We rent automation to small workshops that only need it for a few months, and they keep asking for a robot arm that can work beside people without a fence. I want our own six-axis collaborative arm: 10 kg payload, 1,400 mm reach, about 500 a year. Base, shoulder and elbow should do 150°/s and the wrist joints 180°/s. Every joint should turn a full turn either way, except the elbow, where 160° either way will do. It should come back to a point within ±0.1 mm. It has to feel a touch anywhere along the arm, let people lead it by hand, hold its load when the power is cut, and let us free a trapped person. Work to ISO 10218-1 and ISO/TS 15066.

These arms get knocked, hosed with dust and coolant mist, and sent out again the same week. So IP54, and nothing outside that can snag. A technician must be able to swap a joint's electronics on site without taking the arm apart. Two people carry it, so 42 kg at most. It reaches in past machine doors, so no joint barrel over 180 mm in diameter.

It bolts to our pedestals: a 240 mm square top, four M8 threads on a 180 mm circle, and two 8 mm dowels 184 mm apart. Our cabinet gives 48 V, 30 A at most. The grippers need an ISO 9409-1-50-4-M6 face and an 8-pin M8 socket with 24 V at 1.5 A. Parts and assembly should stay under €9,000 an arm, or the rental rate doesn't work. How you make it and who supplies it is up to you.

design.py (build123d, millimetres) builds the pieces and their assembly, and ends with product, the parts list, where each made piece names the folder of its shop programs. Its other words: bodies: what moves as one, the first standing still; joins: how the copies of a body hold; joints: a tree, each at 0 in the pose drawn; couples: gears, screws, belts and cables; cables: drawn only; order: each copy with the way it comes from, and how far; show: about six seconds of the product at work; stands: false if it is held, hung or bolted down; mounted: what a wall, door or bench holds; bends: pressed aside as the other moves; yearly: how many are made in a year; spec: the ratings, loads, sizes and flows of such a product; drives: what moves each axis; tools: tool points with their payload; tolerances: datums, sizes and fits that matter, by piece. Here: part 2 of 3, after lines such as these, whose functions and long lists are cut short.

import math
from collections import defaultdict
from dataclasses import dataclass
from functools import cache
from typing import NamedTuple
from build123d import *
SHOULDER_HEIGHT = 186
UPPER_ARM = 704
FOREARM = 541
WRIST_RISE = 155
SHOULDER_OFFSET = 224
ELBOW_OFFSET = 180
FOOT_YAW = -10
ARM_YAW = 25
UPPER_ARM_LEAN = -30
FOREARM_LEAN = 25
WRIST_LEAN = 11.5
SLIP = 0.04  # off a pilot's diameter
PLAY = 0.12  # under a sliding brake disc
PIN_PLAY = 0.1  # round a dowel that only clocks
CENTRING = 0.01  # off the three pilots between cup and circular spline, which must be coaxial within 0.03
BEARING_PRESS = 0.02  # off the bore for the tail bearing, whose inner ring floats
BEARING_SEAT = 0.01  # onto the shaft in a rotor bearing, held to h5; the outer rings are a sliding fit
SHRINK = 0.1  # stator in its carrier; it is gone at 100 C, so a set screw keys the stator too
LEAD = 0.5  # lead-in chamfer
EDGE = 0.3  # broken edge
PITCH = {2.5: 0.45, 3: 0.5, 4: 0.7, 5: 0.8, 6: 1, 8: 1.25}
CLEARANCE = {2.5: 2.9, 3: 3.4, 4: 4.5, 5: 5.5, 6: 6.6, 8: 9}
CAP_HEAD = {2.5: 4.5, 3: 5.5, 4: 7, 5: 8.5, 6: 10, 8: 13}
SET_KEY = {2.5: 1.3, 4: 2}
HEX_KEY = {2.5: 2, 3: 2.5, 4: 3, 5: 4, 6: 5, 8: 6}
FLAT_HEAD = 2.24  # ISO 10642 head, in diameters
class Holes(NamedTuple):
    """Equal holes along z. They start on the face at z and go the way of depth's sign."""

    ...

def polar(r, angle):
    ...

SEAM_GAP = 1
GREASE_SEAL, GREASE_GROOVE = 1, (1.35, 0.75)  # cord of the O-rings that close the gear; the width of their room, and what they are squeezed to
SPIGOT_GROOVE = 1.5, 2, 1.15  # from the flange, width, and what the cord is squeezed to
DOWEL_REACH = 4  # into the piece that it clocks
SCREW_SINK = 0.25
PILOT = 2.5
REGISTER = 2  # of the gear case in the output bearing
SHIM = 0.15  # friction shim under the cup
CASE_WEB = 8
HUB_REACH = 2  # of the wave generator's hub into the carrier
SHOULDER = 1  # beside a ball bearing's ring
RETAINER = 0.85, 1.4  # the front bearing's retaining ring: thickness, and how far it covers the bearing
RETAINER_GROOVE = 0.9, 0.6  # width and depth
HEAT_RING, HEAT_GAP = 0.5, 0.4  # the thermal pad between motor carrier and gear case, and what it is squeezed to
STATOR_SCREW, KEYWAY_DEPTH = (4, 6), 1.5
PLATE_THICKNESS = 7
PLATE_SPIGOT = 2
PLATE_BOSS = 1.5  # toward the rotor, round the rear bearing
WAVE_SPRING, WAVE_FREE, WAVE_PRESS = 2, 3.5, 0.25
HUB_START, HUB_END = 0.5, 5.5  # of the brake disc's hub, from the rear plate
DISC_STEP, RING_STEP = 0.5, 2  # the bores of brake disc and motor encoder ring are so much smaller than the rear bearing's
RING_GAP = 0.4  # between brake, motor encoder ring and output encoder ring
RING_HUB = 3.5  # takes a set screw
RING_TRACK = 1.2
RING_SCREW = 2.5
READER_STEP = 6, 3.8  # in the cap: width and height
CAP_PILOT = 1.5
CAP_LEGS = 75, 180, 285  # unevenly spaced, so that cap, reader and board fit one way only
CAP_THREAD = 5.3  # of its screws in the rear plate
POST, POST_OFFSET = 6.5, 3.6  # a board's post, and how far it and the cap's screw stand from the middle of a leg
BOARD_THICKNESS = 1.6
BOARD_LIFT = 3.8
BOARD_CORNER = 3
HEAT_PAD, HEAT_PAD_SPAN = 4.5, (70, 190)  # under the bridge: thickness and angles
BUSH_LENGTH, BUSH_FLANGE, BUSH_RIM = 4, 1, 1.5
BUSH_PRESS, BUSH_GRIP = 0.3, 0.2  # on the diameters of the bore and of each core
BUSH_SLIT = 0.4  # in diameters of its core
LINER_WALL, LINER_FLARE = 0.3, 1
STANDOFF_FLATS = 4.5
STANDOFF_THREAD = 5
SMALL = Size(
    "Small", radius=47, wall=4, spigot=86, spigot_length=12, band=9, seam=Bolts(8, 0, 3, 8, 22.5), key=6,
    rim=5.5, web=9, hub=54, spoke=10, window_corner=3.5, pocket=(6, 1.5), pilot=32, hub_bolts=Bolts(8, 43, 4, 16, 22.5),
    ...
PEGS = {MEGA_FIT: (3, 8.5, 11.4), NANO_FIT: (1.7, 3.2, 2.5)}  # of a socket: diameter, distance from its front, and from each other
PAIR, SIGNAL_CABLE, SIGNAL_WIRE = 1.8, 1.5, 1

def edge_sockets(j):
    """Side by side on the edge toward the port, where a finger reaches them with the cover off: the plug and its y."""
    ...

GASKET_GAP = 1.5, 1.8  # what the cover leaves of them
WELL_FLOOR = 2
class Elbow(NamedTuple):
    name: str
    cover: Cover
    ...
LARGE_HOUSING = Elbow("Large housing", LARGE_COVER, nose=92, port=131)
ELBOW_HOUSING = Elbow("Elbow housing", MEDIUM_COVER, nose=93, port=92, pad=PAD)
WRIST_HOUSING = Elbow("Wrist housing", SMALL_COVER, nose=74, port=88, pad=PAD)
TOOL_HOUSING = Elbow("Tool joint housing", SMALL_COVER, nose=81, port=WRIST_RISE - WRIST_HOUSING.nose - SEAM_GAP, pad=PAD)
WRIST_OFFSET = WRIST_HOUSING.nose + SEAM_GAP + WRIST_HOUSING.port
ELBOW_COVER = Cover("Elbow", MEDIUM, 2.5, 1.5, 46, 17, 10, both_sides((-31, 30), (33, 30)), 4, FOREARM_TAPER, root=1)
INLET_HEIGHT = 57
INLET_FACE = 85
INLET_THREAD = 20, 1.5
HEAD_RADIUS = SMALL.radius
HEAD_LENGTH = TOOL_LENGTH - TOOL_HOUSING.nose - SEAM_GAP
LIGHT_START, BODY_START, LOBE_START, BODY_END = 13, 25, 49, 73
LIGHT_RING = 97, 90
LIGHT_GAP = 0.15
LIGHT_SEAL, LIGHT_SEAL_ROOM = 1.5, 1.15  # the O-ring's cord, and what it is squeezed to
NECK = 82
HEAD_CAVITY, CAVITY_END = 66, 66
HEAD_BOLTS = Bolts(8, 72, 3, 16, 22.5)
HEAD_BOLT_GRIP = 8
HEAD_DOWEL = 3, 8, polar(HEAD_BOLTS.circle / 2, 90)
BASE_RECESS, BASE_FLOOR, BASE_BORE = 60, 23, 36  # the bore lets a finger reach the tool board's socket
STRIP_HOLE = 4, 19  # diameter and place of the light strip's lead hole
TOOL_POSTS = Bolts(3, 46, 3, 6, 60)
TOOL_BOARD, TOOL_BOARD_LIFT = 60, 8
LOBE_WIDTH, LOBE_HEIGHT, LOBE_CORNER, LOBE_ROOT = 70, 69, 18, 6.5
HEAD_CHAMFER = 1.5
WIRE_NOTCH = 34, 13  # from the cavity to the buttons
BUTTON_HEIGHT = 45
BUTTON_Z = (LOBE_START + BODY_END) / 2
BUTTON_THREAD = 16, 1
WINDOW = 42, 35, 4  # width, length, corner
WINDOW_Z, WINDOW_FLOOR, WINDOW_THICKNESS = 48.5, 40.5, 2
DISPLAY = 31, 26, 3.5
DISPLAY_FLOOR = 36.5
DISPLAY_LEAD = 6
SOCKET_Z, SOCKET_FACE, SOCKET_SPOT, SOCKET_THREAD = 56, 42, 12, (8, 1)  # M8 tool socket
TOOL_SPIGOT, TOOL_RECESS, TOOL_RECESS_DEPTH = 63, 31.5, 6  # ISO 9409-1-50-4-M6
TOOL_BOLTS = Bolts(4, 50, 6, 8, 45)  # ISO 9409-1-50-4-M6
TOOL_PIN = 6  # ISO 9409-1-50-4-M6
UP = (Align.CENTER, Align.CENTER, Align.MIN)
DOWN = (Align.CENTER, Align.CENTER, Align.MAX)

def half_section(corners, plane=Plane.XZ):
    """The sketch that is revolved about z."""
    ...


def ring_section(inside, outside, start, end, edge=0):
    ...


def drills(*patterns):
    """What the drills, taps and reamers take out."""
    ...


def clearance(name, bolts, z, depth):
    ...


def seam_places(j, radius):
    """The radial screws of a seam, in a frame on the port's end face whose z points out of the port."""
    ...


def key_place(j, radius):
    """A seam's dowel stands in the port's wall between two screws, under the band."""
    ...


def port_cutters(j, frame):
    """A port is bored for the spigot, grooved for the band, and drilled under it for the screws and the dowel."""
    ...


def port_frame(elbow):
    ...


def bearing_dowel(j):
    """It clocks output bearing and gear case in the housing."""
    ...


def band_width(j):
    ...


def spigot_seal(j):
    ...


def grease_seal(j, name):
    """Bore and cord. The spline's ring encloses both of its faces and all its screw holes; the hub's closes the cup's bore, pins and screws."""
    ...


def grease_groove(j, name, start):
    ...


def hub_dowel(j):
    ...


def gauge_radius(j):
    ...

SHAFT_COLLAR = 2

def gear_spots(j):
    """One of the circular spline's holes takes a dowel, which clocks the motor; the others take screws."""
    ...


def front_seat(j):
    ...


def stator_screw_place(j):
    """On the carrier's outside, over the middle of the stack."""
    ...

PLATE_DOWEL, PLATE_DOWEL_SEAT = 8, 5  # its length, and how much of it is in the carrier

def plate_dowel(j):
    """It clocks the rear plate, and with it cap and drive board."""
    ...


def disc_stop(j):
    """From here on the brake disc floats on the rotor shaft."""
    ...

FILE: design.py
def rotor_fits(j):
    """Radii of the turned seats for the brake disc and the motor encoder ring; the step between them is the ring's shoulder."""
    return (j.rear.bore - DISC_STEP - PLAY) / 2, (j.rear.bore - RING_STEP - SLIP) / 2


def rotor_seats(j):
    """Radii of the ground seats for the front bearing, the rear bearing and the rotor."""
    return (j.front.bore + BEARING_SEAT) / 2, (j.rear.bore + BEARING_SEAT) / 2, (j.rotor_bore + j.press) / 2


def rotor_shaft_profile(j):
    (front, rear, rotor), bore = rotor_seats(j), j.shaft_bore / 2
    collar, stack, plate, end = (z - j.shaft_start for z in (j.cup_end + HUB_REACH + j.front.width, j.stack_start, j.bearing_start, j.shaft_end))
    (disc, ring), seal, brake, encoder = rotor_fits(j), j.lip_seal[0] / 2, disc_stop(j), j.motor_ring_start - j.shaft_start
    return [(seal, 0, EDGE), (front, 0, EDGE), (front, collar), (front + SHOULDER, collar), (front + SHOULDER, stack), (rotor, stack), (rotor, stack + j.stack + 1, LEAD),
            (rear + SHOULDER, stack + j.stack + 1), (rear + SHOULDER, plate), (rear, plate), (rear, brake, 0.2), (disc, brake), (disc, encoder, 0.2),
            (ring, encoder), (ring, end, EDGE), (bore, end), (bore, j.lip_seal[1]), (seal, j.lip_seal[1])]


def rotor_shaft_holes(j):
    return [Holes("wave generator threads", j.cam_bolts.spots, 0, j.cam_bolts.length - j.cam_web + 1.5, j.cam_bolts.d, "tapped")]


@cache
def make_rotor_shaft(j):
    with BuildPart() as shaft:
        revolve(half_section(rotor_shaft_profile(j)), Axis.Z)
        with BuildSketch(Plane.XY.offset(disc_stop(j))):  # two flats drive the brake disc, and one takes the encoder ring's set screw
            Circle(j.rear.bore)
            Rectangle(2 * j.rear.bore, j.flats - PLAY, mode=Mode.SUBTRACT)
        extrude(amount=j.shaft_end - j.plate_end, mode=Mode.SUBTRACT)
        add(drills(*rotor_shaft_holes(j)), mode=Mode.SUBTRACT)
    return shaft.part


def rear_plate_profile(j):
    """The raised seat of the brake is also the cap's pilot."""
    seat, spigot, floor = j.rear.outside / 2, (j.stator - SHRINK - SLIP) / 2, j.rear.width + WAVE_SPRING - PLATE_BOSS
    pilot, step = (j.cap_bore - SLIP) / 2, PLATE_THICKNESS - CAP_PILOT
    return [(seat, -PLATE_BOSS, EDGE), (seat + 3, -PLATE_BOSS, EDGE), (seat + 3, 0), (spigot, 0, EDGE), (spigot, PLATE_SPIGOT), (j.carrier / 2, PLATE_SPIGOT, EDGE),
            (j.carrier / 2, step, EDGE), (pilot, step), (pilot, PLATE_THICKNESS, EDGE), (seat - SHOULDER, PLATE_THICKNESS, EDGE), (seat - SHOULDER, floor), (seat, floor)]


def lead_holes(j):
    """Toward the port: the thermistor's lead, then the motor's."""
    pitch = math.degrees((j.lead_hole + 1.2) / j.lead_radius)
    return [polar(j.lead_radius, (k - j.leads / 2) * pitch) for k in range(j.leads + 1)]


def leg_spots(j, radius, offset=0):
    return [polar(radius, angle + math.degrees(math.asin(offset / radius))) for angle in CAP_LEGS]


def post_spots(j):
    return leg_spots(j, j.post_radius, POST_OFFSET)


def cap_screw_spots(j):
    return leg_spots(j, j.post_radius, -POST_OFFSET)


def reader_spots(j):
    return leg_spots(j, (j.cap_bore - READER_STEP[0]) / 2)


def rear_plate_holes(j):
    step = PLATE_THICKNESS - CAP_PILOT
    return [clearance("screw holes", j.plate_bolts, step, PLATE_SPIGOT - step), Holes("dowel hole", plate_dowel(j), step, PLATE_SPIGOT - step, j.plate_bolts.d + 2 * PIN_PLAY),
            Holes("brake threads", j.brake_bolts.spots, PLATE_THICKNESS, -PLATE_THICKNESS, 3, "tapped through"),
            Holes("cap threads", cap_screw_spots(j), step, -step, 3, "tapped through"), Holes("lead holes", lead_holes(j), step, -step, j.lead_hole)]


@cache
def make_rear_plate(j):
    with BuildPart() as plate:
        revolve(half_section(rear_plate_profile(j)), Axis.Z)
        add(drills(*rear_plate_holes(j)), mode=Mode.SUBTRACT)
    return plate.part


def cap_boss(j):
    """Radius and top of the boss round the tail bearing."""
    return j.tail.outside / 2 + 2, j.board_start - 0.8


def cap_profile(j):
    """As turned; the windows and the room between the posts are milled."""
    bore, wall, step, seat = j.cable_bore / 2, j.cap_bore / 2, j.cap_bore / 2 - READER_STEP[0], (j.tail.outside - BEARING_PRESS) / 2
    shoulder, room = j.web_start + j.tail.width, j.bush_start - BUSH_LENGTH
    return [(wall, j.cap_start, EDGE), (j.cap / 2, j.cap_start, EDGE), (j.cap / 2, j.board_start, EDGE), (bore + BUSH_RIM, j.board_start), (bore + BUSH_RIM, j.bush_start, EDGE),
            (bore, j.bush_start, LEAD), (bore, room), (seat - SHOULDER, room), (seat - SHOULDER, shoulder), (seat, shoulder), (seat, j.web_start, EDGE),
            (step, j.web_start), (step, j.reader_end), (wall, j.reader_end)]


def cap_screw_seat(j):
    return j.cap_start + j.cap_screw - CAP_THREAD


def cap_holes(j):
    return [Holes("screw holes", cap_screw_spots(j), j.web_end, j.cap_start - j.web_end, CLEARANCE[3]),
            Holes("screw counterbores", cap_screw_spots(j), j.web_end, cap_screw_seat(j) - j.web_end, 6, "counterbore"),
            Holes("reader threads", reader_spots(j), j.web_end, j.reader_end - j.web_end, 2.5, "tapped through"),
            Holes("board threads", post_spots(j), j.board_start, -6, 3, "tapped")]


@cache
def make_encoder_cap(j):  # carries the tail bearing, the reader and the drive board, and is the bridge's heat sink
    boss, top = cap_boss(j)
    with BuildPart() as cap:
        revolve(half_section(cap_profile(j)), Axis.Z)
        with BuildSketch(Plane.XY.offset(j.cap_start)):  # windows for the leads leave three legs
            Circle(j.cap)
            for angle in CAP_LEGS:
                Rectangle(j.cap, j.leg, rotation=angle, align=(Align.MIN, Align.CENTER), mode=Mode.SUBTRACT)
        extrude(amount=j.web_start - j.cap_start, mode=Mode.SUBTRACT)
        revolve(ring_section(2 * boss, j.cap + 2, j.web_end, j.board_start), Axis.Z, mode=Mode.SUBTRACT)
        revolve(ring_section(j.cable_bore + 2 * BUSH_RIM, j.cap, top, j.board_start), Axis.Z, mode=Mode.SUBTRACT)
        with Locations([(x, y, j.web_end) for x, y in post_spots(j)]):
            Cylinder(POST / 2, BOARD_LIFT, align=UP)
        add(drills(*cap_holes(j)), mode=Mode.SUBTRACT)
    return cap.part


def board_bore(j):
    return j.cable_bore + 2 * BUSH_RIM + 1


def drive_board_outline(j):
    """Round under the dome, and straight toward the port."""
    with BuildSketch() as outline:
        Circle(j.board / 2)
        Rectangle(j.board, j.board, align=(Align.MIN, Align.CENTER), mode=Mode.SUBTRACT)
        Rectangle(j.board_edge, j.board, align=(Align.MIN, Align.CENTER))
        fillet(outline.vertices().group_by(Axis.X)[-1], BOARD_CORNER)
        Circle(board_bore(j) / 2, mode=Mode.SUBTRACT)
    return outline.sketch


@cache
def make_drive_board(j):
    with BuildPart() as board:
        extrude(drive_board_outline(j), BOARD_THICKNESS)
        add(drills(Holes("screw holes", post_spots(j), 0, BOARD_THICKNESS, 3.2)), mode=Mode.SUBTRACT)
        for plug, y in edge_sockets(j).values():
            if plug in PEGS:
                d, back, apart = PEGS[plug]
                add(drills(Holes("peg holes", [(j.board_edge - back, y + side * apart / 2) for side in (1, -1)], 0, BOARD_THICKNESS, d)), mode=Mode.SUBTRACT)
    return board.part


LANES = {"gauges": 0, "plus": 60, "control": 120, "bus": 180, "enable": 240, "minus": 300}


def lane(j, core):
    """Where a core lies in a hollow shaft."""
    return polar(0.75 * j.wire + 1.4, LANES[core])


def core_size(j, core):
    return {"plus": j.wire, "minus": j.wire, "bus": PAIR}.get(core, SIGNAL_CABLE)


@cache
def make_cable_bush(j):  # grips the cores in the cap, and nowhere else in the joint; each is pressed in from the side through its slit, with its plugs on
    r = (j.cable_bore + BUSH_PRESS) / 2
    with BuildPart() as bush:
        revolve(half_section([(0, -BUSH_LENGTH), (r, -BUSH_LENGTH, LEAD), (r, 0), (j.cable_bore / 2 + BUSH_RIM, 0), (j.cable_bore / 2 + BUSH_RIM, BUSH_FLANGE), (0, BUSH_FLANGE)]), Axis.Z)
        with BuildSketch(Plane.XY.offset(-BUSH_LENGTH)):
            for core, angle in LANES.items():
                with Locations(lane(j, core)):
                    Circle((core_size(j, core) - BUSH_GRIP) / 2)
                    Rectangle(j.cable_bore, round(BUSH_SLIT * core_size(j, core), 1), rotation=angle, align=(Align.MIN, Align.CENTER))
        extrude(amount=BUSH_LENGTH + BUSH_FLANGE, mode=Mode.SUBTRACT)
    return bush.part


# ================================================================ bought parts of a joint
# Teeth, rollers, balls, windings and the brakes' springs stay undrawn, and the wave generator is round
RUN = 0.05  # between the moving parts of a bought unit


def raceway(j, gap):
    r, mid = j.raceway / 2 + gap, j.bearing_width / 2
    return [(r, mid - mid / 3), (r + mid / 3, mid), (r, mid + mid / 3)]


def bearing_counterbore(j):
    return j.bearing_bolts.d + 0.5


@cache
def make_liner(j):  # keeps the cores off the hollow shaft's steel; z = 0 at the shaft's collar end
    r, length = (j.tube_bore - SLIP) / 2, SHAFT_COLLAR + j.web + SEAM_GAP + j.web_start + j.tail.width - LEAD
    with BuildPart() as liner:
        revolve(half_section([(r - LINER_WALL, -LINER_WALL, LEAD), (r + LINER_FLARE, -LINER_WALL), (r + LINER_FLARE, 0), (r, 0, EDGE), (r, length), (r - LINER_WALL, length)]), Axis.Z)
    return liner.part


@cache
def make_bearing_outer(j):
    r, back, floor = j.raceway / 2 + RUN, j.bearing_width, j.bearing_width - REGISTER - 0.5
    with BuildPart() as ring:
        revolve(half_section([(r, 0), (j.spigot / 2, 0, EDGE), (j.spigot / 2, back, LEAD), (j.register / 2, back, EDGE), (j.register / 2, floor), (r, floor), *raceway(j, RUN)[::-1]]), Axis.Z)
        revolve(grease_groove(j, "case", back - GREASE_GROOVE[1]), Axis.Z, mode=Mode.SUBTRACT)
        add(drills(clearance("", j.bearing_bolts, 0, j.bearing_width), Holes("", bearing_dowel(j), back, -DOWEL_REACH - 1.5, j.dowel + 2 * PIN_PLAY),
                   Holes("", j.bearing_bolts.spots, 0, bearing_counterbore(j), CAP_HEAD[j.bearing_bolts.d] + 0.5, "counterbore")), mode=Mode.SUBTRACT)
    return ring.part


def hub_threads(j):
    """Blind, so that no grease comes through."""
    return Holes("", j.hub_bolts.spots, 0, j.hub_bolts.length - j.web, j.hub_bolts.d, "tapped")


def cup_holes(j, depth, pin):
    return [clearance("", j.cup_bolts, 0, depth), Holes("", j.cup_pins.spots, 0, depth, pin)]


@cache
def make_bearing_inner(j):
    r, bore, floor, seat = j.raceway / 2, j.tube / 2 + 1, j.cup_screw_seat, j.cup_start - SHIM
    with BuildPart() as ring:
        revolve(half_section([(bore, floor), (j.pilot / 2, floor), (j.pilot / 2, 0, EDGE), (r, 0), *raceway(j, 0), (r, j.bearing_width),
                              (j.cup_boss / 2, j.bearing_width), (j.cup_boss / 2, seat), (bore, seat)]), Axis.Z)
        revolve(grease_groove(j, "hub", 0), Axis.Z, mode=Mode.SUBTRACT)
        add(drills(hub_threads(j), Holes("", hub_dowel(j), 0, DOWEL_REACH + 1, j.dowel + PIN_PLAY), *cup_holes(j, seat, j.cup_pins.d + 3 * PIN_PLAY)), mode=Mode.SUBTRACT)
    return ring.part


@cache
def make_friction_shim(j):
    with BuildPart() as shim:
        revolve(ring_section(j.tube + 2, j.cup_boss - 0.4, 0, SHIM), Axis.Z)
        add(drills(*cup_holes(j, SHIM, j.cup_pins.d + PIN_PLAY)), mode=Mode.SUBTRACT)
    return shim.part


CUP_WALL = 0.6


@cache
def make_flexspline(j):
    bore, boss, r, teeth = j.tube / 2 + 1, (j.cup_boss - CENTRING) / 2, j.gear_pitch / 2, j.cup_length - j.gear_width
    with BuildPart() as cup:
        revolve(half_section([(bore, 0), (boss, 0), (boss, j.boss_thickness - CUP_WALL), (r - CUP_WALL, j.boss_thickness - CUP_WALL, 1.4), (r - CUP_WALL, teeth - 1), (r, teeth),
                              (r, j.cup_length - 0.5), (r - 2 * CUP_WALL, j.cup_length - 0.5), (r - 2 * CUP_WALL, j.boss_thickness, 1), (bore, j.boss_thickness)]), Axis.Z)
        add(drills(*cup_holes(j, j.boss_thickness, j.cup_pins.d)), mode=Mode.SUBTRACT)
    return cup.part


@cache
def make_circular_spline(j):
    with BuildPart() as ring:
        revolve(ring_section(j.gear_pitch + 2 * RUN, j.gear_ring - CENTRING, 0, j.gear_width, EDGE), Axis.Z)
        add(drills(clearance("", j.gear_bolts, 0, j.gear_width)), mode=Mode.SUBTRACT)
    return ring.part


@cache
def make_wave_generator(j):  # the cam with its flexible bearing; z = 0 is the face that the rotor shaft's nose seats on
    bore, r, hub = j.shaft_bore / 2, j.gear_pitch / 2 - 2 * CUP_WALL - RUN, j.front.bore / 2 + 0.01
    front, well, back = 2 - j.gear_width, j.cam_bolts.circle / 2 + CAP_HEAD[j.cam_bolts.d] / 2 + 0.5, 1 + HUB_REACH
    recess = [(well, -j.cam_web), (well, front)] if front < -j.cam_web else []
    with BuildPart() as cam:
        revolve(half_section([(bore, -j.cam_web), *recess, (r, front, EDGE), (r, 0.3), (hub + SHOULDER + 0.3, 0.3), (hub + SHOULDER + 0.3, back), (hub, back), (hub, 0), (bore, 0)]), Axis.Z)
        add(drills(clearance("", j.cam_bolts, 0, -j.cam_web)), mode=Mode.SUBTRACT)
    return cam.part


@cache
def make_stator(j):
    bore, r, out, end = j.stator_bore / 2, j.stator / 2, j.stator / 2 - 1.2, j.stack + j.end_turn
    with BuildPart() as stator:
        revolve(half_section([(bore, 0), (bore + 1, 0), (bore + 1, -j.end_turn, 1), (out, -j.end_turn, 1), (out, 0), (r, 0), (r, j.stack), (out, j.stack), (out, end, 1),
                              (bore + 1, end, 1), (bore + 1, j.stack), (bore, j.stack)]), Axis.Z)
        with Locations((r - KEYWAY_DEPTH, 0, -j.end_turn)):
            Box(2 * KEYWAY_DEPTH, STATOR_SCREW[0] + PIN_PLAY, end + j.end_turn, align=(Align.MIN, Align.CENTER, Align.MIN), mode=Mode.SUBTRACT)
    return stator.part


@cache
def make_rotor(j):
    with BuildPart() as rotor:
        revolve(ring_section(j.rotor_bore, j.stator_bore - 1, 0, j.stack, EDGE), Axis.Z)
    return rotor.part


@cache
def make_ball_ring(ball, outer):
    r, seat, mid = (ball.bore + ball.outside) / 4 + RUN * outer, (ball.outside if outer else ball.bore) / 2, ball.width / 2
    with BuildPart() as ring:
        revolve(half_section([(seat, 0, EDGE), (seat, ball.width, EDGE), (r, ball.width), (r, mid + 0.9), (r + 0.8, mid + 0.1), (r + 0.8, mid - 0.1), (r, mid - 0.9), (r, 0)]), Axis.Z)
    return ring.part


@cache
def make_wave_spring(ball):  # a plain ring, drawn a little into the bearing that it presses
    with BuildPart() as spring:
        revolve(ring_section(ball.outside - 2.6, ball.outside - 0.2, -WAVE_PRESS, WAVE_SPRING), Axis.Z)
    return spring.part


@cache
def make_retainer(j):  # its two flat turns are drawn as one ring
    with BuildPart() as ring:
        revolve(ring_section(2 * (front_seat(j) - RETAINER[1]), 2 * (front_seat(j) + RETAINER_GROOVE[1]), -RETAINER[0], 0), Axis.Z)
    return ring.part


@cache
def make_heat_ring(j):
    with BuildPart() as ring:
        revolve(ring_section(j.gear_ring + 2 * GREASE_GROOVE[0], j.carrier, 0, HEAT_RING), Axis.Z)
    return ring.part


def heat_pad_radii(j):
    return cap_boss(j)[0] + 1, j.post_radius - POST / 2 - 0.75


@cache
def make_heat_pad(j):
    (inner, outer), (start, end) = heat_pad_radii(j), HEAT_PAD_SPAN
    with BuildPart() as pad:
        revolve(Rot(0, 0, start) * ring_section(2 * inner, 2 * outer, 0, HEAT_PAD), Axis.Z, end - start)
    return pad.part


@cache
def make_lip_seal(j):  # lip and outside as moulded, before shaft and bore squeeze them
    r, outside, width = j.tube / 2 - 0.15, j.lip_seal[0] + 0.2, j.lip_seal[1]
    with BuildPart() as seal:
        revolve(half_section([(r, 0.3), (r + 0.9, 0.3), (r + 0.9, width - 1), (outside / 2 - 0.7, width - 1), (outside / 2 - 0.7, 0.3), (outside / 2, 0.3), (outside / 2, width),
                              (r + 0.5, width), (r, 1)]), Axis.Z)
    return seal.part


@cache
def make_grommet(j):
    bore, r, under = j.lead / 2 + 0.1, j.lead_hole / 2, CAP_PILOT - PLATE_THICKNESS
    with BuildPart() as grommet:
        revolve(half_section([(bore, under - 0.6), (r, under - 0.6), (r + 0.35, under), (r, under), (r, 0), (r + 0.4, 0), (r + 0.4, 0.8), (bore, 0.8)]), Axis.Z)
    return grommet.part


def brake_screw_seat(j):
    return j.brake_bolts.length - 5.5


@cache
def make_brake_body(j):  # pressure plate, armature and coil
    bore, disc = j.rear.bore / 2 + 3, j.brake / 2 - 7.5
    with BuildPart() as body:
        revolve(half_section([(bore, 0), (j.brake / 2, 0), (j.brake / 2, j.brake_length, LEAD), (bore, j.brake_length), (bore, 4 + RUN), (disc, 4 + RUN), (disc, 2 - RUN), (bore, 2 - RUN)]), Axis.Z)
        add(drills(clearance("", j.brake_bolts, 0, j.brake_length),
                   Holes("", j.brake_bolts.spots, j.brake_length, brake_screw_seat(j) - j.brake_length, 6.2, "counterbore")), mode=Mode.SUBTRACT)
    return body.part


@cache
def make_brake_disc(j):
    bore, hub, disc = (j.rear.bore - DISC_STEP) / 2, j.rear.bore / 2 + 2, j.brake / 2 - 8
    with BuildPart() as rotor:
        revolve(half_section([(0, HUB_START), (hub, HUB_START), (hub, 2), (disc, 2), (disc, 4), (hub, 4), (hub, HUB_END), (0, HUB_END)]), Axis.Z)
        with BuildSketch():
            Circle(bore)
            Rectangle(j.brake, j.flats, mode=Mode.INTERSECT)
        extrude(amount=HUB_END, mode=Mode.SUBTRACT)
    return rotor.part


def output_track(j):
    return j.tube / 2 + 7


def motor_ring_screw(j):
    """Its length, and the place of its tip on the shaft's flat; z = 0 at the ring's underside."""
    return 6, Pos(0, (j.flats - PLAY) / 2, RING_HUB / 2) * Rot(-90, 0, 0)


def output_ring_screw(j):
    return 3, Pos(0, j.tube / 2, j.web_start - RING_GAP - RING_HUB / 2 - j.output_ring_start) * Rot(-90, 0, 0)


@cache
def make_motor_ring(j):  # its track runs round the output ring
    bore, inner, top = (j.rear.bore - RING_STEP) / 2, output_track(j) + 1, RING_HUB + RING_GAP + RING_TRACK
    with BuildPart() as ring:
        revolve(half_section([(bore, 0, 0.2), (inner + 4, 0), (inner + 4, top), (inner, top), (inner, RING_HUB), (bore, RING_HUB)]), Axis.Z)
        with Locations(motor_ring_screw(j)[1] * Pos(0, 0, -1)):
            Cylinder(RING_SCREW / 2, inner + 4, align=UP, mode=Mode.SUBTRACT)
    return ring.part


@cache
def make_output_ring(j):  # its hub passes through the reader; its set screw draws the flat in its bore onto the shaft's
    bore, hub, top = (j.tube + SLIP / 2) / 2, j.tube / 2 + output_ring_screw(j)[0], j.web_start - RING_GAP - j.output_ring_start
    with BuildPart() as ring:
        revolve(half_section([(bore, 0, EDGE), (output_track(j), 0), (output_track(j), RING_TRACK), (hub, RING_TRACK), (hub, top, EDGE), (bore, top)]), Axis.Z)
        with BuildSketch():
            Circle(bore + EDGE)
            with Locations((0, -j.ring_flat)):
                Rectangle(j.tube, j.tube, align=(Align.CENTER, Align.MAX), mode=Mode.INTERSECT)
        extrude(amount=top)
        with Locations(output_ring_screw(j)[1] * Pos(0, 0, -1)):
            Cylinder(RING_SCREW / 2, hub, align=UP, mode=Mode.SUBTRACT)
    return ring.part


def reader_radius(j):
    return output_track(j) + 6


@cache
def make_encoder_reader(j):
    with BuildPart() as reader:
        with BuildSketch():
            Circle(reader_radius(j))
            for spot in reader_spots(j):
                with Locations(Pos(spot[0] / 2, spot[1] / 2)):
                    SlotCenterToCenter(math.hypot(*spot), READER_STEP[0] - 0.6, rotation=math.degrees(math.atan2(spot[1], spot[0])))
            Circle(j.tube / 2 + output_ring_screw(j)[0] + 0.7, mode=Mode.SUBTRACT)
        extrude(amount=BOARD_THICKNESS)
        add(drills(Holes("", reader_spots(j), 0, BOARD_THICKNESS, 2.7)), mode=Mode.SUBTRACT)
    return reader.part


GAUGE_THICKNESS = 0.4


@cache
def make_gauge_bridge(j):  # a foil ring with a tongue down into each spoke's pocket, which carries 45 degree shear gauges of two separate bridges
    r, middle = j.pocket[0] / 2, gauge_radius(j)
    fold = middle - 0.8 * r
    with BuildPart() as foil:
        with BuildSketch():
            Circle(j.hub / 2)
            for angle in (0, 90):
                Rectangle(2 * (fold + GAUGE_THICKNESS), r, rotation=angle)
            Circle(j.hub / 2 - 1.6, mode=Mode.SUBTRACT)
        extrude(amount=GAUGE_THICKNESS)
        with PolarLocations(fold + GAUGE_THICKNESS / 2, 4):
            Box(GAUGE_THICKNESS, r, j.web / 2 + GAUGE_THICKNESS, align=UP)
        with Locations((0, 0, j.web / 2)), PolarLocations(middle, 4):
            Cylinder(0.9 * r, GAUGE_THICKNESS, align=UP)
    return foil.part


def standoff_socket(length):
    return min(length - 0.8, 6)


@cache
def make_standoff(length):
    with BuildPart() as post:
        with BuildSketch():
            RegularPolygon(STANDOFF_FLATS / 2, 6, major_radius=False, rotation=30)
        extrude(amount=length)
        Cylinder(1.5, STANDOFF_THREAD, align=DOWN)
        with Locations((0, 0, length)):
            Cylinder(1.5, standoff_socket(length), align=DOWN, mode=Mode.SUBTRACT)
    return post.part


@cache
def make_cap_screw(d, length):  # ISO 4762
    head, tip = CAP_HEAD[d] / 2, min(0.12 * d, 0.6)
    with BuildPart() as screw:
        revolve(half_section([(0, -length), (d / 2, -length, tip), (d / 2, 0), (head, 0), (head, d, 0.09 * d), (0, d)]), Axis.Z)
        with BuildSketch(Plane.XY.offset(d)):
            RegularPolygon(HEX_KEY[d] / 2, 6, major_radius=False)
        extrude(amount=-0.55 * d, mode=Mode.SUBTRACT)
    return screw.part


@cache
def make_flat_screw(d, length):  # ISO 10642
    head = FLAT_HEAD * d / 2
    with BuildPart() as screw:
        revolve(half_section([(0, -length), (d / 2, -length, 0.1 * d), (d / 2, d / 2 - head), (head, 0), (0, 0)]), Axis.Z)
        with BuildSketch():
            RegularPolygon(HEX_KEY[d - 1 if d > 3 else 2.5] / 2, 6, major_radius=False)
        extrude(amount=-0.44 * d, mode=Mode.SUBTRACT)
    return screw.part


@cache
def make_set_screw(d, length):  # ISO 4026
    with BuildPart() as screw:
        revolve(half_section([(0, -length), (d / 2, -length, 0.12 * d), (d / 2, 0), (0, 0)]), Axis.Z)
        with BuildSketch():
            RegularPolygon(SET_KEY[d] / 2, 6, major_radius=False)
        extrude(amount=-0.39 * length, mode=Mode.SUBTRACT)
    return screw.part


@cache
def make_dowel(d, length):  # ISO 2338
    with BuildPart() as pin:
        revolve(half_section([(0, 0), (d / 2, 0, 0.1 * d), (d / 2, length, 0.1 * d), (0, length)]), Axis.Z)
    return pin.part


@cache
def make_spring_pin(pins):  # ISO 8752, as it sits; its slot stays undrawn
    r = pins.d / 2
    with BuildPart() as pin:
        revolve(half_section([(0.6 * r, 0), (r, 0, 0.2 * r), (r, pins.length, 0.2 * r), (0.6 * r, pins.length)]), Axis.Z)
    return pin.part

# ================================================================ tool head
def head_base_profile():
    j, r, spigot = SMALL, HEAD_RADIUS, (HEAD_CAVITY - SLIP) / 2
    return [(j.spigot / 2, 0, LEAD), (r, 0, EDGE), (r, LIGHT_START), (LIGHT_RING[1] / 2 - 0.05, LIGHT_START), (LIGHT_RING[1] / 2 - 0.05, LIGHT_START + 2.5, LEAD),
            (NECK / 2, LIGHT_START + 2.5), (NECK / 2, BODY_START, EDGE), (spigot, BODY_START), (spigot, BODY_START + 3, LEAD), (BASE_BORE / 2, BODY_START + 3, 1),
            (BASE_BORE / 2, BASE_FLOOR, 1), (BASE_RECESS / 2, BASE_FLOOR), (BASE_RECESS / 2, j.spigot_length, EDGE), (j.spigot / 2, j.spigot_length)]


def head_base_holes():
    seat = BODY_START - HEAD_BOLT_GRIP
    return [clearance("head screw holes", HEAD_BOLTS, SMALL.spigot_length, BODY_START - SMALL.spigot_length),
            Holes("head screw counterbores", HEAD_BOLTS.spots, SMALL.spigot_length, seat - SMALL.spigot_length, 6.2, "counterbore"),
            Holes("dowel hole", [HEAD_DOWEL[2]], SMALL.spigot_length, BODY_START - SMALL.spigot_length, HEAD_DOWEL[0] + PIN_PLAY),
            Holes("standoff threads", TOOL_POSTS.spots, BASE_FLOOR, BODY_START + 3 - BASE_FLOOR, 3, "tapped through")]


HEAD_PORT = Rot(180, 0, 0)


@cache
def make_head_base():
    with BuildPart() as base:
        revolve(half_section(head_base_profile()), Axis.Z)
        add(drills(*head_base_holes()), mode=Mode.SUBTRACT)
        add(port_cutters(SMALL, HEAD_PORT)[1:], mode=Mode.SUBTRACT)
        with BuildSketch(Plane.YZ):
            with Locations((0, STRIP_HOLE[1])):
                Circle(STRIP_HOLE[0] / 2)
        extrude(amount=-HEAD_RADIUS, mode=Mode.SUBTRACT)
    return base.part


def light_ring_profile():
    (outside, bore), length, floor = LIGHT_RING, BODY_START - LIGHT_START - LIGHT_GAP, BODY_START - LIGHT_START - LIGHT_SEAL_ROOM
    rebate = bore / 2 + LIGHT_SEAL + 0.4  # for the O-ring
    return [(bore / 2, 0, EDGE), (outside / 2, 0, 1), (outside / 2, length, 1), (rebate, length), (rebate, floor), (bore / 2, floor)]


@cache
def make_light_ring():
    with BuildPart() as ring:
        revolve(half_section(light_ring_profile()), Axis.Z)
    return ring.part


@cache
def make_strip_bush():
    bore, r, length = SIGNAL_CABLE / 2 + 0.1, (STRIP_HOLE[0] - SLIP) / 2, (NECK - BASE_RECESS) / 2
    with BuildPart() as bush:
        revolve(half_section([(bore, -length), (r, -length, EDGE), (r, 0), (r + 0.7, 0), (r + 0.7, 1), (bore, 1)]), Axis.Z)
    return bush.part


@cache
def make_light_strip():
    with BuildPart() as strip:
        revolve(ring_section(NECK + 0.1, NECK + 3.5, 0, 8), Axis.Z)
    return strip.part


def lobe_outline():
    with BuildSketch() as outline:
        Circle(HEAD_RADIUS)
        Rectangle(LOBE_HEIGHT, LOBE_WIDTH, align=(Align.MIN, Align.CENTER))
        fillet(outline.vertices().group_by(Axis.X)[-1], LOBE_CORNER)
        fillet(outline.vertices().filter_by(lambda v: abs(v.Y) == LOBE_WIDTH / 2 or abs(abs(v.Y) - LOBE_WIDTH / 2) < 0.01).group_by(Axis.X)[0], LOBE_ROOT)
    return outline.sketch


def head_body_holes():
    return [Holes("head screw threads", HEAD_BOLTS.spots, BODY_START, 9, HEAD_BOLTS.d, "tapped"),
            Holes("dowel hole", [HEAD_DOWEL[2]], BODY_START, HEAD_DOWEL[1] - DOWEL_REACH + 0.5, HEAD_DOWEL[0], "reamed"),
            Holes("tool threads", TOOL_BOLTS.spots, HEAD_LENGTH, -TOOL_BOLTS.length, TOOL_BOLTS.d, "tapped"),
            Holes("tool pin hole", [(TOOL_BOLTS.circle / 2, 0)], HEAD_LENGTH, -7, TOOL_PIN, "reamed")]


def head_side(side, offset):
    """A plane on one flank of the head: x toward the lobe, z outward."""
    return Plane((0, side * offset, 0), x_dir=(1, 0, 0), z_dir=(0, side, 0))


@cache
def make_head_body():
    with BuildPart() as body:
        extrude(Pos(0, 0, LOBE_START) * lobe_outline(), BODY_END - LOBE_START)
        chamfer(body.edges().group_by(Axis.Z)[-1], HEAD_CHAMFER)
        with Locations((0, 0, BODY_START)):
            Cylinder(HEAD_RADIUS, LOBE_START - BODY_START, align=UP)
        revolve(half_section([(TOOL_RECESS / 2, BODY_END), (TOOL_SPIGOT / 2, BODY_END), (TOOL_SPIGOT / 2, HEAD_LENGTH, LEAD), (TOOL_RECESS / 2, HEAD_LENGTH, LEAD)]), Axis.Z)
        with Locations((0, 0, BODY_END)):
            Cylinder(TOOL_RECESS / 2, HEAD_LENGTH - TOOL_RECESS_DEPTH - BODY_END, align=UP)
        revolve(half_section([(0, BODY_START), (HEAD_CAVITY / 2 + LEAD, BODY_START), (HEAD_CAVITY / 2, BODY_START + LEAD), (HEAD_CAVITY / 2, CAVITY_END), (0, CAVITY_END)]), Axis.Z, mode=Mode.SUBTRACT)
        with Locations((WIRE_NOTCH[0], 0, BODY_START)):
            Cylinder(WIRE_NOTCH[1] / 2, CAVITY_END - BODY_START, align=UP, mode=Mode.SUBTRACT)
        for side in (1, -1):
            for (width, length, corner), floor in ((WINDOW, WINDOW_FLOOR), (DISPLAY, DISPLAY_FLOOR)):
                with BuildSketch(head_side(side, floor).shift_origin((0, side * floor, WINDOW_Z))):
                    RectangleRounded(width, length, corner)
                extrude(amount=HEAD_RADIUS - floor, mode=Mode.SUBTRACT)
            with Locations(head_side(side, LOBE_WIDTH / 2).shift_origin((BUTTON_HEIGHT, side * LOBE_WIDTH / 2, BUTTON_Z))):
                Cylinder(BUTTON_THREAD[0] / 2, 12, align=DOWN, mode=Mode.SUBTRACT)
        with Locations(Pos(0, 0, WINDOW_Z) * Rot(90, 0, 0)):
            Cylinder(DISPLAY_LEAD / 2, 2 * HEAD_RADIUS, mode=Mode.SUBTRACT)
        with Locations(Pos(BUTTON_HEIGHT, 0, BUTTON_Z) * Rot(90, 0, 0)):
            Cylinder((BUTTON_THREAD[0] - BUTTON_THREAD[1]) / 2, LOBE_WIDTH, mode=Mode.SUBTRACT)
        with Locations(Pos(-SOCKET_FACE, 0, SOCKET_Z) * Rot(0, -90, 0)):
            Cylinder(SOCKET_SPOT / 2, HEAD_RADIUS - SOCKET_FACE, align=UP, mode=Mode.SUBTRACT)
            Cylinder(SOCKET_THREAD[0] / 2, 12, align=DOWN, mode=Mode.SUBTRACT)
        add(drills(*head_body_holes()), mode=Mode.SUBTRACT)
    return body.part


def window_outline():
    with BuildSketch() as outline:
        RectangleRounded(WINDOW[0] - 0.5, WINDOW[1] - 0.5, WINDOW[2])
    return outline.sketch


@cache
def make_display_window():
    with BuildPart() as window:
        extrude(window_outline(), WINDOW_THICKNESS)
    return window.part


@cache
def make_display():
    with BuildPart() as display:
        with BuildSketch():
            RectangleRounded(DISPLAY[0] - 1, DISPLAY[1] - 1, DISPLAY[2])
        extrude(amount=WINDOW_FLOOR - DISPLAY_FLOOR - 0.3)
    return display.part


@cache
def make_tool_board():
    with BuildPart() as board:
        with BuildSketch():
            Circle(TOOL_BOARD / 2)
            with Locations(TOOL_POSTS.spots):
                Circle(1.6, mode=Mode.SUBTRACT)
        extrude(amount=BOARD_THICKNESS)
    return board.part


BUTTON_DEPTH = 20


@cache
def make_button():
    r = BUTTON_THREAD[0] / 2
    with BuildPart() as button:
        revolve(half_section([(0, -BUTTON_DEPTH), (r - 1.5, -BUTTON_DEPTH), (r - 1.5, -9), (r, -9), (r, 0), (r + 1, 0), (r + 1, 1.5, 0.6), (r - 1.5, 1.5), (r - 1.5, 2.2, 0.4), (0, 2.2)]), Axis.Z)
    return button.part


SOCKET_DEPTH = 11


@cache
def make_tool_socket():  # M8 socket to IEC 61076-2-104
    r = SOCKET_THREAD[0] / 2
    with BuildPart() as socket:
        revolve(half_section([(0, -SOCKET_DEPTH), (r - 1, -SOCKET_DEPTH), (r - 1, -7), (r, -7), (r, 0), (r + 1.3, 0), (r + 1.3, 4.5, 0.4), (r, 4.5), (r, 1), (0, 1)]), Axis.Z)
    return socket.part


INLET_DEPTH = 14


@cache
def make_base_connector():  # M23 x 1 coupling thread, M20 x 1.5 in the foot
    r = INLET_THREAD[0] / 2
    with BuildPart() as connector:
        revolve(half_section([(0, -INLET_DEPTH), (r - 2, -INLET_DEPTH), (r - 2, -8), (r, -8), (r, 0), (11.5, 0), (11.5, 20, 0.8), (9.5, 20), (9.5, 8), (0, 8)]), Axis.Z)
        with BuildSketch():
            RegularPolygon(12.5, 6, major_radius=False)
        extrude(amount=5)
    return connector.part


# ================================================================ where each copy lies, what it is, and how it goes in
PAINT, SILVER, PLAIN = "#56627a paint", "#b9b9b9 paint", "aluminium"
STEEL, ALLOY, CASTING = "alloy steel 42CrMo4", "aluminium 6061-T6", "aluminium A356"
X, Y, Z = Vector(1, 0, 0), Vector(0, 1, 0), Vector(0, 0, 1)
FLIP = Rot(180, 0, 0)

places, bodies, lips = defaultdict(list), defaultdict(list), {}
pieces, joins, joints, couples, drives, order, bends = {}, [], [], [], [], [], []


def frame(origin, z, x):
    return Plane(origin, x_dir=x, z_dir=z).location


def point(at, x=0, y=0, z=0):
    return [round(v, 3) for v in (at * Pos(x, y, z)).position]


def way(at, x=0, y=0, z=1):
    return [round(v, 6) for v in (at * Pos(x, y, z)).position - at.position]


def put(piece, body, at):
    places[piece].append(at)
    bodies[body].append(f"{piece}-{len(places[piece])}")
    return bodies[body][-1]


def made(piece, material, finish, body, at, **more):
    pieces[piece] = {"folder": piece.lower().replace(" ", "_"), "material": material, "finish": finish, **more}
    return put(piece, body, at)


def bought(piece, name, material, finish, grams, body, at, **more):
    pieces[piece] = {"bought": name, "material": material, "finish": finish, "grams": grams, **more}
    return put(piece, body, at)


def thread(male, d, pitch, start, end):
    return {"male": male, "d": d, "pitch": pitch, "from": start, "to": end}


SCREWS = {"Cap": ("ISO4762", "thread lock"), "Set": ("ISO4026", "thread lock"),  # all cap screws are class 12.9
          "Seam": ("ISO10642", "thread lock"), "Cover": ("ISO4762", "nylon patch")}  # thread lock also seals the seams' holes; it would crack the covers


def screws(d, length, body, frames, kind="Cap"):
    standard, lock = SCREWS[kind]
    piece = f"{kind} screw M{d}x{length}, {lock}"
    pieces[piece] = {"bought": f"{standard} M{d}x{length}", "finish": "blackened steel"}
    return [put(piece, body, at) for at in frames]


def screws_at(d, length, spots, body, at, z, head=1):
    """Cap screws that bear on the face at z, their heads toward +z or -z."""
    return screws(d, length, body, [at * Pos(x, y, z) * (FLIP if head < 0 else Location()) for x, y in spots])


def screw_circle(bolts, body, at, z, head=1):
    return screws_at(bolts.d, bolts.length, bolts.spots, body, at, z, head)


def set_screw(d, length, body, tip):
    return step(screws(d, length, body, [tip * Pos(0, 0, length)], "Set"), tip, travel=15)


def dowel(d, length, body, at, host):
    """An m6 pin, pressed into the reamed hole of its host."""
    pieces[f"Dowel {d}x{length}"] = {"bought": f"ISO2338 {d}x{length}", "finish": "steel"}
    joins.append([put(f"Dowel {d}x{length}", body, at), host, "press"])
    return joins[-1][0]


def seam_key(j, port, body, at):
    place = at * key_place(j, j.groove_radius - SCREW_SINK - j.key)
    return step(dowel(j.dowel, j.key, body, place, port), place, travel=15)


def o_ring(piece, bore, cord, body, at):
    pieces[piece] = {"bought": f"ORING {bore}x{cord}", "material": "rubber NBR", "finish": "black rubber"}
    return put(piece, body, at)


def seal_spigot(j, body, at):
    start, width, _ = SPIGOT_GROOVE
    return {"put": [o_ring(f"{j.name} spigot seal", *spigot_seal(j), body, at * Pos(0, 0, -start - width / 2))], "in_place": "opened"}


def seal_gear(j, name, body, at):
    """at: on the lower face of its room."""
    return o_ring(f"{j.name} {name} seal", *grease_seal(j, name), body, at * Pos(0, 0, GREASE_GROOVE[1] / 2))


def standoffs(length, spots, body, at, z):
    threads = [thread(True, 3, PITCH[3], [0, 0, 0], [0, 0, -STANDOFF_THREAD]), thread(False, 3, PITCH[3], [0, 0, length], [0, 0, length - standoff_socket(length)])]
    return [bought(f"Standoff M3x{length}", f"hexagon standoff M3 x {length}, male-female", "brass C360", "brass", round(0.15 * length + 0.2, 1), body, at * Pos(x, y, z), threads=threads)
            for x, y in spots]


def step(copies, at=None, side=1, travel=40):
    """Copies that go in along the z of a frame, from that side."""
    copies = [copies] if isinstance(copies, str) else copies
    return {"put": copies, "from": way(at, z=side), "travel": travel} if at else {"put": copies}


def group(name, *steps):
    order.append({"group": name, "steps": list(steps)})
    return "@" + name


def ball_bearing(ball, turning, fixed, at):
    return [bought(f"Bearing {ball.name} {ring} ring", f"ball bearing {ball.name}-2RS C3, {ball.bore} x {ball.outside} x {ball.width}", "bearing steel 100Cr6", "steel", ball.grams / 2, body, at)
            for ring, body in (("inner", turning), ("outer", fixed))]


class Axle(NamedTuple):
    name: str
    elbow: Elbow
    corner: Location  # the housing's frame
    across: Vector  # the x of the link on its output
    fixed: str  # the body that carries the motor
    output: str
    travel: tuple

    size = property(lambda a: a.elbow.size)
    inner = property(lambda a: a.corner * Pos(0, 0, -a.elbow.nose))
    outer = property(lambda a: frame(a.inner.position, way(a.inner), a.across))
    seam = property(lambda a: a.outer * Pos(0, 0, -SEAM_GAP))
    port = property(lambda a: a.corner * port_frame(a.elbow))
    spin = property(lambda a: f"{a.name} rotor")

    def at(self, z):
        return self.inner * Pos(0, 0, z)

    def out(self, z):
        return self.outer * Pos(0, 0, z)


def build_motor(axle, motor):
    """Gives the steps that build the motor in its carrier, its stator and its rotor."""
    j, fixed, inner, spin, size, grams = axle.size, axle.fixed, axle.inner, axle.spin, axle.size.name, axle.size.ratings["grams"]
    shaft = made(f"{size} rotor shaft", STEEL, "steel", spin, axle.at(j.shaft_start))
    front, rear = ball_bearing(j.front, spin, fixed, axle.at(j.cup_end + HUB_REACH)), ball_bearing(j.rear, spin, fixed, axle.at(j.bearing_start))
    rotor = bought(f"{size} motor rotor", motor, "electrical steel M270-35A", "dark grey paint", grams["rotor"], spin, axle.at(j.stack_start))
    lip = bought(f"{size} lip seal", f"shaft seal {j.tube} x {j.lip_seal[0]} x {j.lip_seal[1]} NBR", "rubber NBR", "black rubber", 1, spin, axle.at(j.shaft_start))
    spindle = group(f"{axle.name} rotor", step(shaft), step(rotor, inner, travel=80), step(rear, inner, travel=50), step(lip, inner, -1))

    carrier = made(f"{size} motor carrier", ALLOY, PLAIN, fixed, axle.at(j.cup_end))
    stator = bought(f"{size} motor stator", motor, "electrical steel M270-35A", "copper", grams["stator"], fixed, axle.at(j.stack_start))  # with its winding
    key = axle.at(j.cup_end) * stator_screw_place(j) * Pos(0, 0, (j.stator - j.carrier) / 2 - KEYWAY_DEPTH)
    retainer = bought(f"Retaining ring {j.front.outside}", f"spiral retaining ring for a {j.front.outside} bore", "spring steel", "blackened steel", round(j.front.outside / 25, 1),
                      fixed, axle.at(j.cup_end + HUB_REACH), flexible=True)
    spring = bought(f"Wave spring {j.rear.outside}", f"wave spring for a {j.rear.outside} bearing bore, {WAVE_FREE} free, {j.rear.outside} N at {WAVE_SPRING}", "spring steel", "blackened steel",
                    round(j.rear.outside / 55, 1), fixed, axle.at(j.bearing_start + j.rear.width), flexible=True)
    plate = made(f"{size} rear plate", ALLOY, PLAIN, fixed, axle.at(j.plate_start))
    grommets = [bought(f"{size} lead grommet", f"insulating grommet for a {j.lead_hole} hole", "silicone", "white rubber", round(j.lead_hole / 100, 2), fixed, axle.at(j.cap_start) * Pos(x, y))
                for x, y in lead_holes(j)]
    pin = dowel(j.plate_bolts.d, PLATE_DOWEL, fixed, axle.at(j.plate_start + PLATE_SPIGOT - PLATE_DOWEL_SEAT) * Pos(*plate_dowel(j)[0]), carrier)
    joins.extend([a, b, "press"] for a, b in ((stator, carrier), (rotor, shaft), (front[0], shaft), (rear[0], shaft), (lip, shaft)))
    joins.extend([[retainer, carrier, "snap"], *([grommet, plate, "snap"] for grommet in grommets)])
    return [step(carrier), step(pin, inner), step(stator, inner, travel=60), set_screw(*STATOR_SCREW, fixed, key), step(front, inner, -1), {"put": [retainer], "in_place": "opened"},
            step(spindle, inner, travel=70), step(spring, inner), step(plate, inner), *(step(grommet, inner) for grommet in grommets),
            step(screw_circle(j.plate_bolts, fixed, inner, j.cap_start), inner)], stator, rotor


def build_gear(axle):
    """Gives the steps that put reducer and output bearing on the motor, the wave generator and the cup.

    The cup goes onto the wave generator first; its two lobes of teeth then slide evenly into the circular spline while the rotor is turned by hand.
    Two spring pins, driven through cup and clamp ring, hold the ring in the closed gear until its screws catch. With the shim (friction 0.35 at least) these
    hold 1100, 460 and 140 N m, twice the peak and brake torques. The screws' thread lock also seals their threads against the grease."""
    j, fixed, output, inner, outer, size, grams = axle.size, axle.fixed, axle.output, axle.inner, axle.outer, axle.size.name, axle.size.ratings["grams"]
    gear = f"strain wave reducer, high-torque cup type, size {j.gear}, {j.ratio}:1, with its grease"
    roller = f"sealed crossed roller bearing {j.tube + 2} x {j.spigot} x {j.bearing_width}"
    (screw_spots, (dowel_spot,)), (_, _, d, length, _) = gear_spots(j), j.cup_pins
    cam = bought(f"{size} wave generator", gear, "bearing steel 100Cr6", "steel", grams["cam"], axle.spin, axle.at(j.shaft_start))
    cup = bought(f"{size} flexspline", gear, STEEL, "steel", grams["cup"], output, axle.out(j.cup_start))
    clamp = made(f"{size} clamp ring", STEEL, "blackened steel", output, axle.out(j.cup_start + j.boss_thickness))
    pins = [bought(f"Spring pin {d}x{length}", f"slotted spring pin ISO 8752, {d} x {length}", "spring steel", "blackened steel", round(d * d * length / 250, 1), output,
                   axle.out(j.cup_start + j.boss_thickness + j.clamp - length) * Pos(x, y)) for x, y in j.cup_pins.spots]
    shim = bought(f"{size} friction shim", f"diamond-coated friction shim {SHIM} thick, for a size {j.gear} cup", "spring steel", "nickel", round(j.cup_boss ** 2 / 2100, 1), output, axle.out(j.cup_start - SHIM))
    pinned = group(f"{axle.name} cup", step(clamp), step(cup, inner, -1, 50), step(pins, inner, -1), step(shim, inner, -1))
    joins.extend([pin, host, "press"] for pin in pins for host in (clamp, cup))
    ring = bought(f"{size} circular spline", gear, "ductile iron", "steel", grams["ring"], fixed, axle.at(j.ring_start))

    case = made(f"{size} gear case", ALLOY, PLAIN, fixed, axle.at(j.bearing_width))
    pad = bought(f"{size} heat ring", f"thermal gap pad ring {j.carrier} x {HEAT_RING}, self-adhesive, 3 W/m K", "silicone", "#8fa3b8 rubber", round(j.carrier / 50, 1),
                 fixed, axle.at(j.ring_start + PILOT))
    pin = dowel(j.dowel, j.case_dowel_length, fixed, axle.at(j.bearing_width - DOWEL_REACH) * Pos(*bearing_dowel(j)[0]), case)
    motor_pin = dowel(j.gear_bolts.d, j.gear_dowel_length, fixed, axle.at(j.cup_end + DOWEL_REACH - j.gear_dowel_length) * Pos(*dowel_spot), case)
    shell = group(f"{axle.name} gear case", step(case), step(pin, inner, -1), step(motor_pin, inner), step(pad, inner))
    spline_seal, case_seal = seal_gear(j, "spline", fixed, axle.at(j.ring_start + PILOT)), seal_gear(j, "case", fixed, axle.at(j.bearing_width - GREASE_GROOVE[1]))
    joins.append([pad, case, "glue"])

    hub = hub_threads(j)
    tapped = [thread(False, hub.d, PITCH[hub.d], [x, y, hub.z], [x, y, hub.z + hub.depth]) for x, y in hub.spots]
    races = [bought(f"{size} output bearing outer ring", roller, "bearing steel 100Cr6", "steel", grams["outer"], fixed, inner),
             bought(f"{size} output bearing inner ring", roller, "bearing steel 100Cr6", "steel", grams["inner"], output, outer, threads=tapped)]
    return [step(cam, inner, -1), step(screw_circle(j.cam_bolts, axle.spin, inner, j.shaft_start - j.cam_web, -1), inner, -1), step(pinned, inner, -1), step(ring, inner, -1, 60),
            step(spline_seal, inner, -1), step(shell, inner, -1, 60), step(screws_at(j.gear_bolts.d, j.gear_bolts.length, screw_spots, fixed, inner, j.ring_start - CASE_WEB, -1), inner, -1, 60),
            step(case_seal, inner, -1), step(races, inner, -1), step(screw_circle(j.cup_bolts, output, outer, j.cup_screw_seat, -1), inner, -1)], cam, cup


def encoder_ring(axle, side, encoder, grams, body, z, screw, rim):
    """The ring stops on a shoulder, which sets the reader's gap, and a flat clocks it."""
    length, tip = screw
    ring = bought(f"{axle.size.name} {side} encoder ring", encoder, "stainless steel 430", "blackened steel", round(grams), body, axle.at(z),
                  threads=[thread(False, RING_SCREW, PITCH[RING_SCREW], [0, rim, point(tip)[2]], point(tip))])
    return [step(ring, axle.inner, travel=70), set_screw(RING_SCREW, length, body, axle.at(z) * tip)]


def build_joint(axle, outward):
    """One joint in its housing; outward: its output carries the next link. Gives the housing and the finished group."""
    j, name, fixed, output, inner, outer, spin, at, out = axle.size, axle.name, axle.fixed, axle.output, axle.inner, axle.outer, axle.spin, axle.at, axle.out
    size, rating, grams = j.name, j.ratings, j.ratings["grams"]
    motor = f"frameless servo motor {j.stator} x {j.stack} with keyway and thermistor, 48 V, {rating['motor']} N m rated"
    brake = f"spring-applied disc brake 48 V, {rating['brake']} N m"
    encoder = f"dual absolute magnetic encoder, 17 bit motor and 20 bit output with a non-volatile turn counter, two separate channels, bore {j.tube}, 3.3 V"

    housing = made(axle.elbow.name, CASTING, PAINT, fixed, axle.corner, inside=PLAIN)
    (motor_steps, stator, rotor), (gear_steps, cam, cup) = build_motor(axle, motor), build_gear(axle)
    coil = bought(f"{size} brake body", brake, "mild steel S235", "blackened steel", grams["brake"], fixed, at(j.plate_end))
    disc = bought(f"{size} brake disc", brake, "mild steel S235", "steel", grams["disc"], spin, at(j.plate_end))
    unit = group(f"{name} drive unit", *motor_steps, *gear_steps, step([coil, disc], inner), step(screw_circle(j.brake_bolts, fixed, inner, j.plate_end + brake_screw_seat(j)), inner),
                 *encoder_ring(axle, "motor", encoder, 1.3 * j.tube, spin, j.motor_ring_start, motor_ring_screw(j), output_track(j) + 5))

    face = -SEAM_GAP - j.web
    sensor = made(f"{size} torque sensor", "aluminium 7075-T6", PLAIN, output, axle.seam)
    tube = made(f"{size} hollow shaft", STEEL, "steel", output, at(face))
    liner = bought(f"{size} bore liner", f"polyamide sleeving {j.tube_bore} x {LINER_WALL}, one end flared", "PA6", "white plastic", round(j.tube_bore / 7, 1), output, at(face - SHAFT_COLLAR))
    gauges = bought(f"{size} strain gauge bridge", f"two full strain gauge bridges 1 kohm on foil, ring {j.hub}", "PET", "#c98a2b plastic", 1, output, out(face - GAUGE_THICKNESS))
    pin = dowel(j.dowel, j.hub_dowel_length, output, out(face) * Pos(*hub_dowel(j)[0]), sensor)
    flange = group(f"{name} torque sensor", step(sensor), step(pin, inner), step(tube, inner, -1, 160), step(liner, inner, -1, 160), step(gauges, inner, -1))

    cap = made(f"{size} encoder cap", ALLOY, PLAIN, fixed, inner)
    tail = ball_bearing(j.tail, output, fixed, at(j.web_start))
    reader = bought(f"{size} encoder reader", encoder, "FR4", "#1c3f7a plastic", round(0.5 * j.tube), fixed, at(j.reader_start))
    pad = bought(f"{size} heat pad", f"thermal gap pad {HEAT_PAD} thick, die-cut, self-adhesive, 3 W/m K", "silicone", "#8fa3b8 rubber", round(0.5 * j.tube), fixed, at(j.web_end))
    lid = group(f"{name} encoder cap", step(cap), step(tail, inner, -1), step(reader, inner, -1), step(screws_at(2.5, 6, reader_spots(j), fixed, inner, j.reader_start, -1), inner, -1))

    seal = lips[name] = made(f"{size} seam seal", "rubber NBR", "dark grey rubber", fixed, inner)
    board = made(f"{size} drive board", "FR4", "green", fixed, at(j.board_start))
    bush = made(f"{size} cable bush", "rubber NBR", "black rubber", fixed, at(j.bush_start))
    joint = group(
        name, step(housing), seam_key(j, housing, fixed, axle.port), step(unit, inner, -1, 140),
        step(screw_circle(j.bearing_bolts, fixed, inner, bearing_counterbore(j), -1), inner, -1), step(seal, inner, -1), step(seal_gear(j, "hub", output, outer), inner, -1), step(flange, inner, -1, 160),
        step(screw_circle(j.hub_bolts, output, outer, face, -1), inner, -1),
        *encoder_ring(axle, "output", encoder, 0.5 * j.tube, output, j.output_ring_start, output_ring_screw(j), j.tube / 2 + output_ring_screw(j)[0]),
        step(lid, inner, travel=70), step(screws_at(3, j.cap_screw, cap_screw_spots(j), fixed, inner, cap_screw_seat(j)), inner, travel=70), step(pad, inner, travel=70),
        step(board, inner, travel=70), step(screws_at(3, 6, post_spots(j), fixed, inner, j.board_end), inner, travel=70), step(bush, inner, travel=70))

    joins.extend([a, b, "press"] for a, b in ((tube, sensor), (tail[1], cap), (bush, cap)))
    joins.extend([a, b, "glue"] for a, b in ((gauges, sensor), (liner, tube), (seal, housing), (pad, cap)))
    axis = way(inner, z=-1 if outward else 1)
    joints.append({"name": name, "type": "hinge", "on": fixed if outward else output, "moves": output if outward else fixed,
                   "at": point(inner, z=j.bearing_width / 2), "axis": axis, "range": list(axle.travel)})
    joints.append({"name": f"{name} motor", "type": "hinge", "on": fixed, "moves": spin, "at": point(inner, z=j.stack_start), "axis": axis})
    couples.append({"follows": f"{name} motor", "drive": name, "ratio": -j.ratio if outward else j.ratio, "between": [cam, cup], "unit": True})
    drives.append({"joint": name, "by": [stator, rotor], "rated": rating["rated"], "peak": rating["peak"], "speed": rating["speed"], "brake": True})
    return housing, joint


def close_seam(j, port, body, at):
    """Radial screws through a port into the spigot in it, and the band that springs in over them."""
    for place in seam_places(j, j.groove_radius - SCREW_SINK):
        order.append(step(screws(j.seam.d, j.seam.length, body, [at * place], "Seam"), at * place, travel=20))
    back = Vector(way(at.inverse(), 0, 1, 0))
    turn = Rot(0, 0, round(math.degrees(math.atan2(back.Y, back.X))))
    band = made(f"{j.name} seam band", "stainless spring steel 301", "stainless steel", body, at * turn * Pos(0, 0, -j.seam_depth - band_width(j) / 2), flexible=True)
    order.append({"put": [band], "in_place": "opened"})
    joins.append([band, port, "snap"])


def close_cover(cover, body, at):
    gasket = made(f"{cover.name} cover gasket", "rubber NBR", "#485268 rubber", body, at)
    shell = made(f"{cover.name} cover", "PC-ABS", SILVER if cover is ELBOW_COVER else PAINT, body, at)
    fixings = screws(cover.screw, cover.screw_length, body, [at * Pos(x, y, GASKET_GAP[0] + WELL_FLOOR) for x, y in cover.spots], "Cover")
    order.extend(step(copies, at, travel=90) for copies in (gasket, shell, fixings))


# The arm's plane: SIDE runs along the shoulder's axis, AHEAD toward the tool
SIDE = Y.rotate(Axis.Z, -ARM_YAW)
AHEAD = SIDE.cross(Z)


def leaning(angle):
    return Z * math.cos(math.radians(angle)) + AHEAD * math.sin(math.radians(angle))


UPPER, FORE, WRIST, TOOL = leaning(UPPER_ARM_LEAN), leaning(FOREARM_LEAN), leaning(WRIST_LEAN), leaning(WRIST_LEAN + 90)
CORNER_1 = Z * SHOULDER_HEIGHT
CORNER_2 = CORNER_1 + SIDE * SHOULDER_OFFSET
CORNER_3 = CORNER_2 + UPPER * UPPER_ARM
FOREARM_ROOT = CORNER_3 - SIDE * ELBOW_OFFSET
CORNER_4 = FOREARM_ROOT + FORE * FOREARM
CORNER_5 = CORNER_4 + SIDE * WRIST_OFFSET
CORNER_6 = CORNER_5 + WRIST * WRIST_RISE
FOOT_AT = Rot(0, 0, FOOT_YAW)
ELBOW_BEND = FOREARM_LEAN - UPPER_ARM_LEAN
TURN = -360, 360

AXLES = J1, J2, J3, J4, J5, J6 = (
    Axle("J1", LARGE_HOUSING, frame(CORNER_1, Z, SIDE), Vector(way(FOOT_AT, 1, 0, 0)), "shoulder", "foot", TURN),
    Axle("J2", LARGE_HOUSING, frame(CORNER_2, SIDE, UPPER), -Z, "upper arm", "shoulder", TURN),
    Axle("J3", ELBOW_HOUSING, frame(CORNER_3, SIDE, -UPPER), FORE, "upper arm", "forearm", (ELBOW_BEND - 160, ELBOW_BEND + 160)),
    Axle("J4", WRIST_HOUSING, frame(CORNER_4, -SIDE, -FORE), WRIST, "forearm", "wrist 1", TURN),
    Axle("J5", WRIST_HOUSING, frame(CORNER_5, -WRIST, -SIDE), TOOL, "wrist 1", "wrist 2", TURN),
    Axle("J6", TOOL_HOUSING, frame(CORNER_6, -TOOL, -WRIST), WRIST, "wrist 2", "head", TURN))
UPPER_ARM_AT = J2.port
FOREARM_AT = frame(FOREARM_ROOT, -SIDE, FORE)
HEAD_AT = J6.seam * FLIP
INLET_AT = FOOT_AT * Pos(0, INLET_FACE, INLET_HEIGHT) * Rot(-90, 0, 0)
SOCKET_AT = HEAD_AT * Pos(-SOCKET_FACE, 0, SOCKET_Z) * Rot(0, -90, 0)


def on_flank(side, offset, x, z):
    return HEAD_AT * frame((x, side * offset, z), (0, side, 0), X)
